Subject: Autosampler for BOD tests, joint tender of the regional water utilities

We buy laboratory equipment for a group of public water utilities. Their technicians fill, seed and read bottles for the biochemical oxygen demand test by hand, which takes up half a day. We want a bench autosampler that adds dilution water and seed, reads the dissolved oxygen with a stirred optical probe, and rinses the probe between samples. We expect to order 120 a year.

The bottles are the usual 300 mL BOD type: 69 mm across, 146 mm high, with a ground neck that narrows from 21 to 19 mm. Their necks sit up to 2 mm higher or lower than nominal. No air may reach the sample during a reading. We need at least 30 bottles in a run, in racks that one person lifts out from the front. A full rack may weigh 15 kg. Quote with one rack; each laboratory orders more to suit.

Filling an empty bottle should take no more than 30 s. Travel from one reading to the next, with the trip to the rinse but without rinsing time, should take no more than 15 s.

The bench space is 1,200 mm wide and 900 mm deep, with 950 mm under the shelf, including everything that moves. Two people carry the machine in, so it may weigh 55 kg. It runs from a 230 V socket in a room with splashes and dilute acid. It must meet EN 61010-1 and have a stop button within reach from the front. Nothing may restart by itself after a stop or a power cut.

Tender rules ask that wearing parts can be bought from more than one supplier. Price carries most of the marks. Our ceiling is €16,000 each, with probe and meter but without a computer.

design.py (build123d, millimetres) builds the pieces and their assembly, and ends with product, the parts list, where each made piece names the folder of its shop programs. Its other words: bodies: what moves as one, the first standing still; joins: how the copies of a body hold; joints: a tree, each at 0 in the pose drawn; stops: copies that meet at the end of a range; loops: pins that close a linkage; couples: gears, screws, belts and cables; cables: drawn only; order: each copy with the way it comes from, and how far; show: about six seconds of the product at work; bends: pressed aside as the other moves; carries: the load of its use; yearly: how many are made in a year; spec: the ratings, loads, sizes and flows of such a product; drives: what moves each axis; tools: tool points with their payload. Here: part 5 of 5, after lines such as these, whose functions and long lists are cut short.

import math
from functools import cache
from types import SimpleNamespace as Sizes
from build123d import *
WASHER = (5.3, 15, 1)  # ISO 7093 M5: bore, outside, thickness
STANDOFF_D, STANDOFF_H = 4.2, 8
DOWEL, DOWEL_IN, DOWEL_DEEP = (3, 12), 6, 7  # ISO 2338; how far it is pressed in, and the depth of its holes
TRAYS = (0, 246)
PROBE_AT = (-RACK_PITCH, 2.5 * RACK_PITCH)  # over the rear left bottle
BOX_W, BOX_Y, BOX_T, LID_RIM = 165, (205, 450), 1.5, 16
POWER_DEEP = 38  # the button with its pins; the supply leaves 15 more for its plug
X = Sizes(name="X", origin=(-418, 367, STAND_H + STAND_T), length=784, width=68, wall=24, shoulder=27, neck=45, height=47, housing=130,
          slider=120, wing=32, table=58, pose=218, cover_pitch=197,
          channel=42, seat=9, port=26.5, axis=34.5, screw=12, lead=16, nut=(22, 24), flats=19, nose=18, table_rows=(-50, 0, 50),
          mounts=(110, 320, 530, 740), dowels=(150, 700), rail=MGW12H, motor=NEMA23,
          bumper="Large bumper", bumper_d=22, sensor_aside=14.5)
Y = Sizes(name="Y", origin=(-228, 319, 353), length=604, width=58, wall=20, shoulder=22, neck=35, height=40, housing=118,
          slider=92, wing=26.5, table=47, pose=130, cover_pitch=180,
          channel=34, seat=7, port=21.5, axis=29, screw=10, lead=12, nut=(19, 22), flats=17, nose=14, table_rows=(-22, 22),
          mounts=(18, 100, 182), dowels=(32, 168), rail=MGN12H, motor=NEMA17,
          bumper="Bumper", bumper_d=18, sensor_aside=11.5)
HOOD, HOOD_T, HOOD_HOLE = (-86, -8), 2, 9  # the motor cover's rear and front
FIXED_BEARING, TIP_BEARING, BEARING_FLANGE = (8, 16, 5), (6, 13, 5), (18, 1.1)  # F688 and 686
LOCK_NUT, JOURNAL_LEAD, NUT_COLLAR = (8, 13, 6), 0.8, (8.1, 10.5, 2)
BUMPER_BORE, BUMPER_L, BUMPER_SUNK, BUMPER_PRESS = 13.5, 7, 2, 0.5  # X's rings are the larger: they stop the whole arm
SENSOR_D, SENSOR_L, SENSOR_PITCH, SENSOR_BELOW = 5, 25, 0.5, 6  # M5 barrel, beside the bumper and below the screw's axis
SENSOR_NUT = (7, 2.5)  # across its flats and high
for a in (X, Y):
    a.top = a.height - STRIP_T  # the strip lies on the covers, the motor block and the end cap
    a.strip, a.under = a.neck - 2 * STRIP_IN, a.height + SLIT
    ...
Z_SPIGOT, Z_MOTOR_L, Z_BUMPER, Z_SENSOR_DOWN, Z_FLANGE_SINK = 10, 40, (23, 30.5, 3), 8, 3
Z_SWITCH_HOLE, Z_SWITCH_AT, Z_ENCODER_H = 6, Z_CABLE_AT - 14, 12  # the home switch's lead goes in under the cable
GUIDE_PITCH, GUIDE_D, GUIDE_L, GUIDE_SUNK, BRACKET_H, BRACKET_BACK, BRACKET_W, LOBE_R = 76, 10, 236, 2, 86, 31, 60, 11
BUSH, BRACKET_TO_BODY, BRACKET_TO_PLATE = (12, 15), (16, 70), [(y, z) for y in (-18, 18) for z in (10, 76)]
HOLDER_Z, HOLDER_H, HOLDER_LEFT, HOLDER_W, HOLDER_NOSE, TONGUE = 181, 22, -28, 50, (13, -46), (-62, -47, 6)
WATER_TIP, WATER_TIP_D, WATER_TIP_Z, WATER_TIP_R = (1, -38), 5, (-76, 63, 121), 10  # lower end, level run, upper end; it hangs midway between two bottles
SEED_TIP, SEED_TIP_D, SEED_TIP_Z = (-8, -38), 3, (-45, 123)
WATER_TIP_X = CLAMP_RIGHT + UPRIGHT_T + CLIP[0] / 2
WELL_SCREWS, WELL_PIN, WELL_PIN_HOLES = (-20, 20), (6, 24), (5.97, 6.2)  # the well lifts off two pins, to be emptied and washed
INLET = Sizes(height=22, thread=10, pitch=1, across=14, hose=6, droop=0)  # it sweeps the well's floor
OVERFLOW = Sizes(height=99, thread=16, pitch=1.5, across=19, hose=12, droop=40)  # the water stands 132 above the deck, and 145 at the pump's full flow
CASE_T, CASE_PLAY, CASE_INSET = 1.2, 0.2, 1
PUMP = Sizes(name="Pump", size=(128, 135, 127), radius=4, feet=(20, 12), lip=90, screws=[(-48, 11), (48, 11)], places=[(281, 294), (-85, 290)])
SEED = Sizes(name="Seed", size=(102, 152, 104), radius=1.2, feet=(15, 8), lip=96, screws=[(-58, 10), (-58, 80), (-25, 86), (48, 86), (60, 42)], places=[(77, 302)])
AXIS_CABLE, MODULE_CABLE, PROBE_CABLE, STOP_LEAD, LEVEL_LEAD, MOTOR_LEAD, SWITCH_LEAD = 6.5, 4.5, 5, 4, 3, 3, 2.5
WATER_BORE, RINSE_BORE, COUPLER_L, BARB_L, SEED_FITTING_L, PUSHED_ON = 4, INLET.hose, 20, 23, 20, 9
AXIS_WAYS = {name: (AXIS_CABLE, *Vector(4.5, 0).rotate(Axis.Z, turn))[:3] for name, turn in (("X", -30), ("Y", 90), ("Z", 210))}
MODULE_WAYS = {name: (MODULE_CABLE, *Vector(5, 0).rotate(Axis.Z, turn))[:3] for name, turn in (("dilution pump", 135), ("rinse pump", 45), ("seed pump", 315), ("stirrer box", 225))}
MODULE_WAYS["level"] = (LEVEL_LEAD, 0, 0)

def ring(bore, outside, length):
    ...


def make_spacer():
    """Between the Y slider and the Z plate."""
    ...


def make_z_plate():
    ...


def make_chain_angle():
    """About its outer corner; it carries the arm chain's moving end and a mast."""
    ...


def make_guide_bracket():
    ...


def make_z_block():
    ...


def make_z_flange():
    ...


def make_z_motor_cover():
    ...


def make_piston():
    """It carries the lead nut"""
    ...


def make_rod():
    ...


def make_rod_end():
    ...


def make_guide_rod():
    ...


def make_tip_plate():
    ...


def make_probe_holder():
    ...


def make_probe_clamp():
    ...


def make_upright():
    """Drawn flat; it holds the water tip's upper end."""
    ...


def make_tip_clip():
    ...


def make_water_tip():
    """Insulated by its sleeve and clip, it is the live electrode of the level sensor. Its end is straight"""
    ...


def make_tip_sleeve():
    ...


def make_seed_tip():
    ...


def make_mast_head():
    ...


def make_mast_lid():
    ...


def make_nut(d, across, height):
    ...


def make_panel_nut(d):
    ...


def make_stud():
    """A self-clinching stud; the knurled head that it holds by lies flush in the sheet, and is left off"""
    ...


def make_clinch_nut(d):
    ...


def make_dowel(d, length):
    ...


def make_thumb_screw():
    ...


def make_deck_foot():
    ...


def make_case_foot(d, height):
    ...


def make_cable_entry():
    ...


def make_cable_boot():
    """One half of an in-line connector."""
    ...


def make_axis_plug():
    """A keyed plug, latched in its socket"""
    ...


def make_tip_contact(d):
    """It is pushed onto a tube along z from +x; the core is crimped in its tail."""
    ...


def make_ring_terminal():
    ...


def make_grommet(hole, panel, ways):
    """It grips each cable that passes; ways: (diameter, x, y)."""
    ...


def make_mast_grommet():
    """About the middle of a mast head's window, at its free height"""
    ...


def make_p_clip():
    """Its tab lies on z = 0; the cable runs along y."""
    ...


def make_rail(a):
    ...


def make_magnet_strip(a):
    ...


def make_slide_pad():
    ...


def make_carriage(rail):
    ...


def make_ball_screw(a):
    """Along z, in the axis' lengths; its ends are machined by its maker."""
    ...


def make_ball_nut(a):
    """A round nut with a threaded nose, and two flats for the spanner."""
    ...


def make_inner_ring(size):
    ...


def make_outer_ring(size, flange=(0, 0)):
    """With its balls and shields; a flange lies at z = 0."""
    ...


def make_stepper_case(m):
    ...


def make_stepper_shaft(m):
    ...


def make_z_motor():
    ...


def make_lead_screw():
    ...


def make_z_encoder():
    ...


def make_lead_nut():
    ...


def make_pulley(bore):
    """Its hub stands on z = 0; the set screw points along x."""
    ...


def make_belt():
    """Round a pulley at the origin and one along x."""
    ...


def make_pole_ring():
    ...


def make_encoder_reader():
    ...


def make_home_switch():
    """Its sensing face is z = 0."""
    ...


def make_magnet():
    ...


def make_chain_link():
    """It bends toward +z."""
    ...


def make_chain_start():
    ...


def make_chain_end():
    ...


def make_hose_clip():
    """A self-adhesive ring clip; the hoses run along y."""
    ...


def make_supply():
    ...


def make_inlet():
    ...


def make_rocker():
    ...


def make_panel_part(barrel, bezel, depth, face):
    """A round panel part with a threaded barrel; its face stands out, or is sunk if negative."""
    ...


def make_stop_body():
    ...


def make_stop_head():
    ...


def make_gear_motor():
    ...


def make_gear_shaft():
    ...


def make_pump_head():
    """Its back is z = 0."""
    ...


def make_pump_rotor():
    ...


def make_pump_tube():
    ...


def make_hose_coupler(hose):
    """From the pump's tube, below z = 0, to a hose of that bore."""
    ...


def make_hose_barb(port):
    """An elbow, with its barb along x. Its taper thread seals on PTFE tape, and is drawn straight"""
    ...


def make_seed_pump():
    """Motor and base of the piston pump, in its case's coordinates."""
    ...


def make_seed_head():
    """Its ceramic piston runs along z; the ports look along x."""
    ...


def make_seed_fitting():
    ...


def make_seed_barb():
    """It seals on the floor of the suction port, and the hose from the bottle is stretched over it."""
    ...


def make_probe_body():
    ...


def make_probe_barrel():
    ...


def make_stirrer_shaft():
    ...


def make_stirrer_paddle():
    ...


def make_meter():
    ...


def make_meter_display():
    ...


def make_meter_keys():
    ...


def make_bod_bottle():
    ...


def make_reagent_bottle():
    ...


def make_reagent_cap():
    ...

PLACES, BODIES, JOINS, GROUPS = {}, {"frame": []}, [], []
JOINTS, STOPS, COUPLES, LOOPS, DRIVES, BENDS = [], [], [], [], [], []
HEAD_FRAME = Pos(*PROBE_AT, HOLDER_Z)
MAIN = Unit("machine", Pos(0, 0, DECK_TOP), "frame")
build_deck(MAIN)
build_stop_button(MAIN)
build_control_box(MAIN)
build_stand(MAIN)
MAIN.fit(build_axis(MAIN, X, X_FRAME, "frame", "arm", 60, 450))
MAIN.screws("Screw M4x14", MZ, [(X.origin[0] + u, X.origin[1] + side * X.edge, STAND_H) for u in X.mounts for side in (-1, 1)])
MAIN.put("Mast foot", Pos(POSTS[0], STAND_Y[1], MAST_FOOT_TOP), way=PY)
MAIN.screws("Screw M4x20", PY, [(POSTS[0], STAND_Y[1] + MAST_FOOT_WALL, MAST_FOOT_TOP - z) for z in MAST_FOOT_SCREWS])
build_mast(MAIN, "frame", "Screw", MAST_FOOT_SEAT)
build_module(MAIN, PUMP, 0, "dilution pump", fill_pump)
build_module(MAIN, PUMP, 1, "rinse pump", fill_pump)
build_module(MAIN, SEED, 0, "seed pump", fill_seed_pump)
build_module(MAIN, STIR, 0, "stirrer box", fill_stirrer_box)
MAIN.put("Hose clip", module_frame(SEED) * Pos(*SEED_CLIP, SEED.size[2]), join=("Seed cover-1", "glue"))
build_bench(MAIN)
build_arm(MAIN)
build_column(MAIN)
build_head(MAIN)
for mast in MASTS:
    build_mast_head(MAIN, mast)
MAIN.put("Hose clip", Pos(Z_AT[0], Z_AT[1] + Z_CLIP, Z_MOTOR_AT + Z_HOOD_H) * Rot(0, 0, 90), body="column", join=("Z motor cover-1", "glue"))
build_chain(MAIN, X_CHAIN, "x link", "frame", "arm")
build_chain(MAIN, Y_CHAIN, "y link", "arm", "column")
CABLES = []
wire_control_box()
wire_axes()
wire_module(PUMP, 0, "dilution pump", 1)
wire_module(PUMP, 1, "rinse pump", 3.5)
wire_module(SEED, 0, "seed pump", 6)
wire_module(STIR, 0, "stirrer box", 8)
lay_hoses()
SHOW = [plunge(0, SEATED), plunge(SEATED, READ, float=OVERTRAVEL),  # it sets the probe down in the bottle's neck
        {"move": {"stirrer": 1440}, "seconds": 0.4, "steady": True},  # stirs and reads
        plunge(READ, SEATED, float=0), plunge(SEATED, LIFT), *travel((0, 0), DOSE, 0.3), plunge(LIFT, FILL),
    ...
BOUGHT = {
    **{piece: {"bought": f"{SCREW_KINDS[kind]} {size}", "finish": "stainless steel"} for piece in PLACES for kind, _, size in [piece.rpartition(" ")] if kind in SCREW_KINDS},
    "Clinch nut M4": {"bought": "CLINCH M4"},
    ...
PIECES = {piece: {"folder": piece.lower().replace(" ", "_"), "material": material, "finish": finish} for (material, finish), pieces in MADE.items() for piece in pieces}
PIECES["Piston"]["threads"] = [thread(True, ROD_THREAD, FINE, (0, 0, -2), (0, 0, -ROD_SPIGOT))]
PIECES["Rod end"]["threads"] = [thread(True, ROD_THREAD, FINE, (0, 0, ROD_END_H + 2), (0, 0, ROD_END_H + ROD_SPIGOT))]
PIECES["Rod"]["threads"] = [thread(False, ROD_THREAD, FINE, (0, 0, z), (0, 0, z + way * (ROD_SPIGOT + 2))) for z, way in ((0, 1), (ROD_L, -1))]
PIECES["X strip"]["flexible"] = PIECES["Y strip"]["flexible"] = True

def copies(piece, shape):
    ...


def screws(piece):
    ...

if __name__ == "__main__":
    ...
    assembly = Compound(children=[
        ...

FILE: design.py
        *copies("Z block", make_z_block()),  # Z block
        *copies("Z flange", make_z_flange()),  # Z flange
        *copies("Piston", make_piston()),  # Piston
        *copies("Rod", make_rod()),  # Rod
        *copies("Z motor cover", make_z_motor_cover()),  # Z motor cover
        *copies("Rod end", make_rod_end()),  # Rod end
        *copies("Guide bracket", make_guide_bracket()),  # Guide bracket
        *copies("Guide rod", make_guide_rod()),  # Guide rod
        *copies("Tip plate", make_tip_plate()),  # Tip plate
        *copies("Probe holder", make_probe_holder()),  # Probe holder
        *copies("Z plate", make_z_plate()),  # Z plate
        *copies("Chain angle", make_chain_angle()),  # Chain angle
        *copies("Spacer", make_spacer()),  # Spacer
        *copies("Probe clamp", make_probe_clamp()),  # Probe clamp
        *copies("Upright", make_upright()),  # Upright
        *copies("Tip sleeve", make_tip_sleeve()),  # Tip sleeve
        *copies("Water tip", make_water_tip()),  # Water tip
        *copies("Tip clip", make_tip_clip()),  # Tip clip
        *copies("Seed tip", make_seed_tip()),  # Seed tip
        *copies("Mast head", make_mast_head()),  # Mast head
        *copies("Mast lid", make_mast_lid()),  # Mast lid
        *copies("Deck foot", make_deck_foot()),  # Deck foot
        *copies("Stop button", make_stop_body()),  # Stop button
        *copies("Stop mushroom", make_stop_head()),  # Stop mushroom
        *copies("Panel nut M16", make_panel_nut(16)),  # Panel nut M16
        *copies("P clip", make_p_clip()),  # P clip
        *copies("Clinch nut M5", make_clinch_nut(5)),  # Clinch nut M5
        *copies("Clinch nut M6", make_clinch_nut(6)),  # Clinch nut M6
        *copies("Pillar stud", make_stud()),  # Pillar stud
        *copies("Earth stud", make_stud()),  # Earth stud
        *copies("Ring terminal", make_ring_terminal()),  # Ring terminal
        *copies("Toothed washer", ring(4.3, 8, 0.5)),  # Toothed washer
        *copies("Earth nut", make_nut(4, 7, 3.2)),  # Earth nut
        *copies("Mains inlet", make_inlet()),  # Mains inlet
        *copies("Power button", make_panel_part(19, 22, POWER_DEEP, 0)),  # Power button
        *copies("Panel nut M19", make_panel_nut(19)),  # Panel nut M19
        *copies("USB socket", make_panel_part(22, 26, 28, -8)),  # USB socket
        *copies("Panel nut M22", make_panel_nut(22)),  # Panel nut M22
        *copies("Axis grommet", make_grommet(25, BOX_T, AXIS_WAYS.values())),  # Axis grommet
        *copies("Module grommet", make_grommet(25, BOX_T, MODULE_WAYS.values())),  # Module grommet
        *copies("Floor grommet", make_grommet(10, BOX_T, [(STOP_LEAD, 0, 0)])),  # Floor grommet
        *copies("Standoff", ring(3, STANDOFF_D, STANDOFF_H)),  # Standoff
        *copies("Power supply", make_supply()),  # Power supply
        *copies("Washer M5", ring(*WASHER)),  # Washer M5
        *copies("X rail", make_rail(X)),  # X rail
        *copies("X carriage", make_carriage(X.rail)),  # X carriage
        *copies("Home switch", make_home_switch()),  # Home switch
        *copies("Switch nut", make_nut(SENSOR_D, *SENSOR_NUT)),  # Switch nut
        *copies("Large bumper", ring(BUMPER_BORE, X.bumper_d, BUMPER_L)),  # Large bumper
        *copies("Bumper", ring(BUMPER_BORE, Y.bumper_d, BUMPER_L)),  # Bumper
        *copies("Fixed bearing outer ring", make_outer_ring(FIXED_BEARING, BEARING_FLANGE)),  # Fixed bearing outer ring
        *copies("Fixed bearing inner ring", make_inner_ring(FIXED_BEARING)),  # Fixed bearing inner ring
        *copies("X magnet strip", make_magnet_strip(X)),  # X magnet strip
        *copies("Y magnet strip", make_magnet_strip(Y)),  # Y magnet strip
        *copies("Slide pad", make_slide_pad()),  # Slide pad
        *copies("Axis plug", make_axis_plug()),  # Axis plug
        *copies("Encoder reader", make_encoder_reader()),  # Encoder reader
        *copies("Magnet", make_magnet()),  # Magnet
        *copies("Pole ring", make_pole_ring()),  # Pole ring
        *copies("X ball screw", make_ball_screw(X)),  # X ball screw
        *copies("X ball nut", make_ball_nut(X)),  # X ball nut
        *copies("Lock nut", make_nut(*LOCK_NUT)),  # Lock nut
        *copies("Driven pulley", make_pulley(TIP_BEARING[0])),  # Driven pulley
        *copies("Dowel", make_dowel(*DOWEL)),  # Dowel
        *copies("Well pin", make_dowel(*WELL_PIN)),  # Well pin
        *copies("Tip bearing outer ring", make_outer_ring(TIP_BEARING)),  # Tip bearing outer ring
        *copies("Tip bearing inner ring", make_inner_ring(TIP_BEARING)),  # Tip bearing inner ring
        *copies("X motor", make_stepper_case(X.motor)),  # X motor
        *copies("X motor shaft", make_stepper_shaft(X.motor)),  # X motor shaft
        *copies("X motor pulley", make_pulley(X.motor.shaft)),  # X motor pulley
        *copies("Belt", make_belt()),  # Belt
        *copies("Cable entry", make_cable_entry()),  # Cable entry
        *copies("Switch grommet", make_grommet(Z_SWITCH_HOLE, HOOD_T, [(SWITCH_LEAD, 0, 0)])),  # Switch grommet
        *copies("Case grommet", make_grommet(10, CASE_T, [(MODULE_CABLE, 0, 0)])),  # Case grommet
        *copies("Clinch nut M4", make_clinch_nut(4)),  # Clinch nut M4
        *copies("Rocker switch", make_rocker()),  # Rocker switch
        *copies("Gear motor", make_gear_motor()),  # Gear motor
        *copies("Gear motor shaft", make_gear_shaft()),  # Gear motor shaft
        *copies("Pump head", make_pump_head()),  # Pump head
        *copies("Pump rotor", make_pump_rotor()),  # Pump rotor
        *copies("Pump tube", make_pump_tube()),  # Pump tube
        *copies("Water coupler", make_hose_coupler(WATER_BORE)),  # Water coupler
        *copies("Foot 20", make_case_foot(*PUMP.feet)),  # Foot 20
        *copies("Rinse coupler", make_hose_coupler(RINSE_BORE)),  # Rinse coupler
        *copies("Prime button", make_panel_part(12, 14, 20, 1.5)),  # Prime button
        *copies("Panel nut M12", make_panel_nut(12)),  # Panel nut M12
        *copies("Power lamp", make_panel_part(8, 10, 18, 1)),  # Power lamp
        *copies("Panel nut M8", make_panel_nut(8)),  # Panel nut M8
        *copies("Seed pump", make_seed_pump()),  # Seed pump
        *copies("Seed pump head", make_seed_head()),  # Seed pump head
        *copies("Seed fitting", make_seed_fitting()),  # Seed fitting
        *copies("Seed barb", make_seed_barb()),  # Seed barb
        *copies("Water contact", make_tip_contact(WATER_TIP_D)),  # Water contact
        *copies("Seed contact", make_tip_contact(SEED_TIP_D)),  # Seed contact
        *copies("Foot 15", make_case_foot(*SEED.feet)),  # Foot 15
        *copies("Stirrer socket", make_panel_part(12, 15, 18, -8)),  # Stirrer socket
        *copies("Hose clip", make_hose_clip()),  # Hose clip
        *copies("Inlet barb", make_hose_barb(INLET)),  # Inlet barb
        *copies("Drain barb", make_hose_barb(OVERFLOW)),  # Drain barb
        *copies("BOD bottle", make_bod_bottle()),  # BOD bottle
        *copies("Meter", make_meter()),  # Meter
        *copies("Meter display", make_meter_display()),  # Meter display
        *copies("Meter keys", make_meter_keys()),  # Meter keys
        *copies("Reagent bottle", make_reagent_bottle()),  # Reagent bottle
        *copies("Reagent cap", make_reagent_cap()),  # Reagent cap
        *copies("Y rail", make_rail(Y)),  # Y rail
        *copies("Y carriage", make_carriage(Y.rail)),  # Y carriage
        *copies("Y ball screw", make_ball_screw(Y)),  # Y ball screw
        *copies("Y ball nut", make_ball_nut(Y)),  # Y ball nut
        *copies("Y motor", make_stepper_case(Y.motor)),  # Y motor
        *copies("Y motor shaft", make_stepper_shaft(Y.motor)),  # Y motor shaft
        *copies("Y motor pulley", make_pulley(Y.motor.shaft)),  # Y motor pulley
        *copies("Z bumper", ring(*Z_BUMPER)),  # Z bumper
        *copies("Z home switch", make_home_switch()),  # Z home switch
        *copies("Z motor", make_z_motor()),  # Z motor
        *copies("Lead screw", make_lead_screw()),  # Lead screw
        *copies("Z encoder", make_z_encoder()),  # Z encoder
        *copies("Lead nut", make_lead_nut()),  # Lead nut
        *copies("Guide bush", ring(GUIDE_D, *BUSH)),  # Guide bush
        *copies("Probe barrel", make_probe_barrel()),  # Probe barrel
        *copies("Stirrer shaft", make_stirrer_shaft()),  # Stirrer shaft
        *copies("Probe body", make_probe_body()),  # Probe body
        *copies("Stirrer paddle", make_stirrer_paddle()),  # Stirrer paddle
        *copies("Mast grommet", make_mast_grommet()),  # Mast grommet
        *copies("Thumb screw", make_thumb_screw()),  # Thumb screw
        *copies("Chain start", make_chain_start()),  # Chain start
        *copies("Chain link", make_chain_link()),  # Chain link
        *copies("Chain end", make_chain_end()),  # Chain end
        *copies("Cable boot", make_cable_boot()),  # Cable boot
        *screws("Button screw M3x4"),  # Button screw M3x4
        *screws("Button screw M3x6"),  # Button screw M3x6
        *screws("Button screw M3x8"),  # Button screw M3x8
        *screws("Button screw M4x8"),  # Button screw M4x8
        *screws("Countersunk screw M3x8"),  # Countersunk screw M3x8
        *screws("Countersunk screw M5x10"),  # Countersunk screw M5x10
        *screws("Countersunk screw M5x16"),  # Countersunk screw M5x16
        *screws("Countersunk screw M6x16"),  # Countersunk screw M6x16
        *screws("Screw M3x8"),  # Screw M3x8
        *screws("Screw M3x10"),  # Screw M3x10
        *screws("Screw M3x14"),  # Screw M3x14
        *screws("Screw M3x16"),  # Screw M3x16
        *screws("Screw M3x20"),  # Screw M3x20
        *screws("Screw M3x25"),  # Screw M3x25
        *screws("Screw M3x40"),  # Screw M3x40
        *screws("Screw M4x10"),  # Screw M4x10
        *screws("Screw M4x12"),  # Screw M4x12
        *screws("Screw M4x14"),  # Screw M4x14
        *screws("Screw M4x16"),  # Screw M4x16
        *screws("Screw M4x20"),  # Screw M4x20
        *screws("Screw M4x25"),  # Screw M4x25
        *screws("Screw M4x35"),  # Screw M4x35
        *screws("Screw M5x12"),  # Screw M5x12
        *screws("Screw M5x14"),  # Screw M5x14
        *screws("Screw M5x16"),  # Screw M5x16
        *screws("Screw M5x25"),  # Screw M5x25
        *screws("Screw M5x55"),  # Screw M5x55
        *screws("Screw M6x12"),  # Screw M6x12
        *screws("Screw M6x16"),  # Screw M6x16
        *screws("Screw M6x20"),  # Screw M6x20
        *screws("Screw M6x25"),  # Screw M6x25
        *screws("Screw M6x40"),  # Screw M6x40
        *screws("Screw M6x45"),  # Screw M6x45
        *screws("Set screw M3x4"),  # Set screw M3x4
        *screws("Set screw M3x6"),  # Set screw M3x6
        *screws("Set screw M4x8"),  # Set screw M4x8
        *screws("Tapping screw 2.9x6.5"),  # Tapping screw 2.9x6.5
        *screws("Tapping screw 2.9x9.5"),  # Tapping screw 2.9x9.5
        *screws("Tapping screw 2.9x19"),  # Tapping screw 2.9x19
    ])

product = {
    "name": "Water analysis autosampler",
    "yearly": 120,
    "pieces": {**PIECES, **BOUGHT},
    "bodies": BODIES,
    "joins": JOINS,
    "joints": JOINTS,
    "stops": STOPS,
    "loops": LOOPS,
    "couples": COUPLES,
    "bends": BENDS,
    "drives": DRIVES,
    "tools": [{"on": "Probe holder-1", "at": MAIN.point((*PROBE_AT, HOLDER_Z)), "payload_kg": 1}],
    # Rails:
    #   230 V, 2 A     inlet with switch and fuse, to the power supply; earth to the box's stud, and from a second lug there to the supply and the lid's stud
    #   24 V, 6.5 A    power supply, to the controller; through a 0.5 A fuse and the power button it feeds the 5 V converter, the home switches and the stop button
    #   24 V, 6.3 A    the motors' rail, through two relays in series; each of the stop button's NC contacts feeds one coil, and each relay holds itself in.
    #                  After a stop or a power cut they stay out, and so do pumps on manual, until the operator resets at the computer: the Pico checks that both
    #                  have dropped, charges the rail through 100 ohms and gives one starting pulse. A 26 V suppressor takes what the steppers generate.
    #   5 V, 0.5 A     converter on the controller: the Pico and the encoders; 3.3 V from the Pico for the inputs
    # Loads:
    #   X, Y and Z motor: a TMC5160 module each (outside MOSFETs, 3 A rms, heat sink), behind one 5 A fuse, by pins 1 to 4 of that axis' grey cable;
    #     their peak currents limit the thrust to 150 N:
    #     X 1.9 A: 0.46 N m at rest and 0.23 at 1690 rpm, where 60 N and the strip's 0.6 take 0.18;  Y 2.2 A: 0.34 and 0.21 at 2000 rpm, where 80 N and 0.6 take 0.18;
    #     Z 0.7 A: 0.13 and 0.1 at 1500 rpm, where 80 N takes 0.07. An axis stops when its encoder falls behind; Z stands while X and Y run.
    #     Y's driver, the hottest, loses 1.2 W at 1.56 A rms: 83 C in the box's 38 C air. Each halves its current at rest, and reports heat and shorts over SPI
    #   X, Y and Z encoder and home switch: by the screened cores on pins 5 to 10 of the same cable (screen on 11) and an RC filter each, to the Pico's Schmitt inputs;
    #     Y and Z run through the drag chains. Each home switch pulls 10k down from 24 V, and a divider of 100k and 15k follows:
    #     the pin has 2.9 V while it is open, and 0.26 V while it is shut with 2 V left across it
    #   dilution and rinse pump 1.2 A, seed pump 0.3 A, probe stirrer 0.05 A: the MOSFET of that module's switch board, by its black three-core cable
    #     and a resettable fuse of its own (1.5, 1.5, 0.5 and 0.2 A); the stirrer's lead goes from its box to the meter, and on in the probe's cable
    #   level sensor: the grey two-core lead, from the water tip's contact clip to the Pico's analogue input and from the seed tip's to ground;
    #   the probe's oxygen signal: its cable to the meter, which has its own adapter; it and the level lead run through the X chain
    "cables": CABLES,
    "order": GROUPS + MAIN.steps,
    "show": SHOW,
    "carries": [{"on": [f"Tray-{k + 1}"], "newtons": 110} for k in range(len(TRAYS))],
    "spec": {"grams": 45000,
             "volts": 230, "watts": 150,
             "flows": [{"of": "water", "bar": 0.5, "in": MAIN.aside("", HEAD_FRAME).point((WATER_TIP_X, 0, WATER_TIP_Z[2] - 1)),
                        "out": MAIN.aside("", HEAD_FRAME).point((*WATER_TIP, WATER_TIP_Z[0] + 1)), "bore": 3.5}]},
}
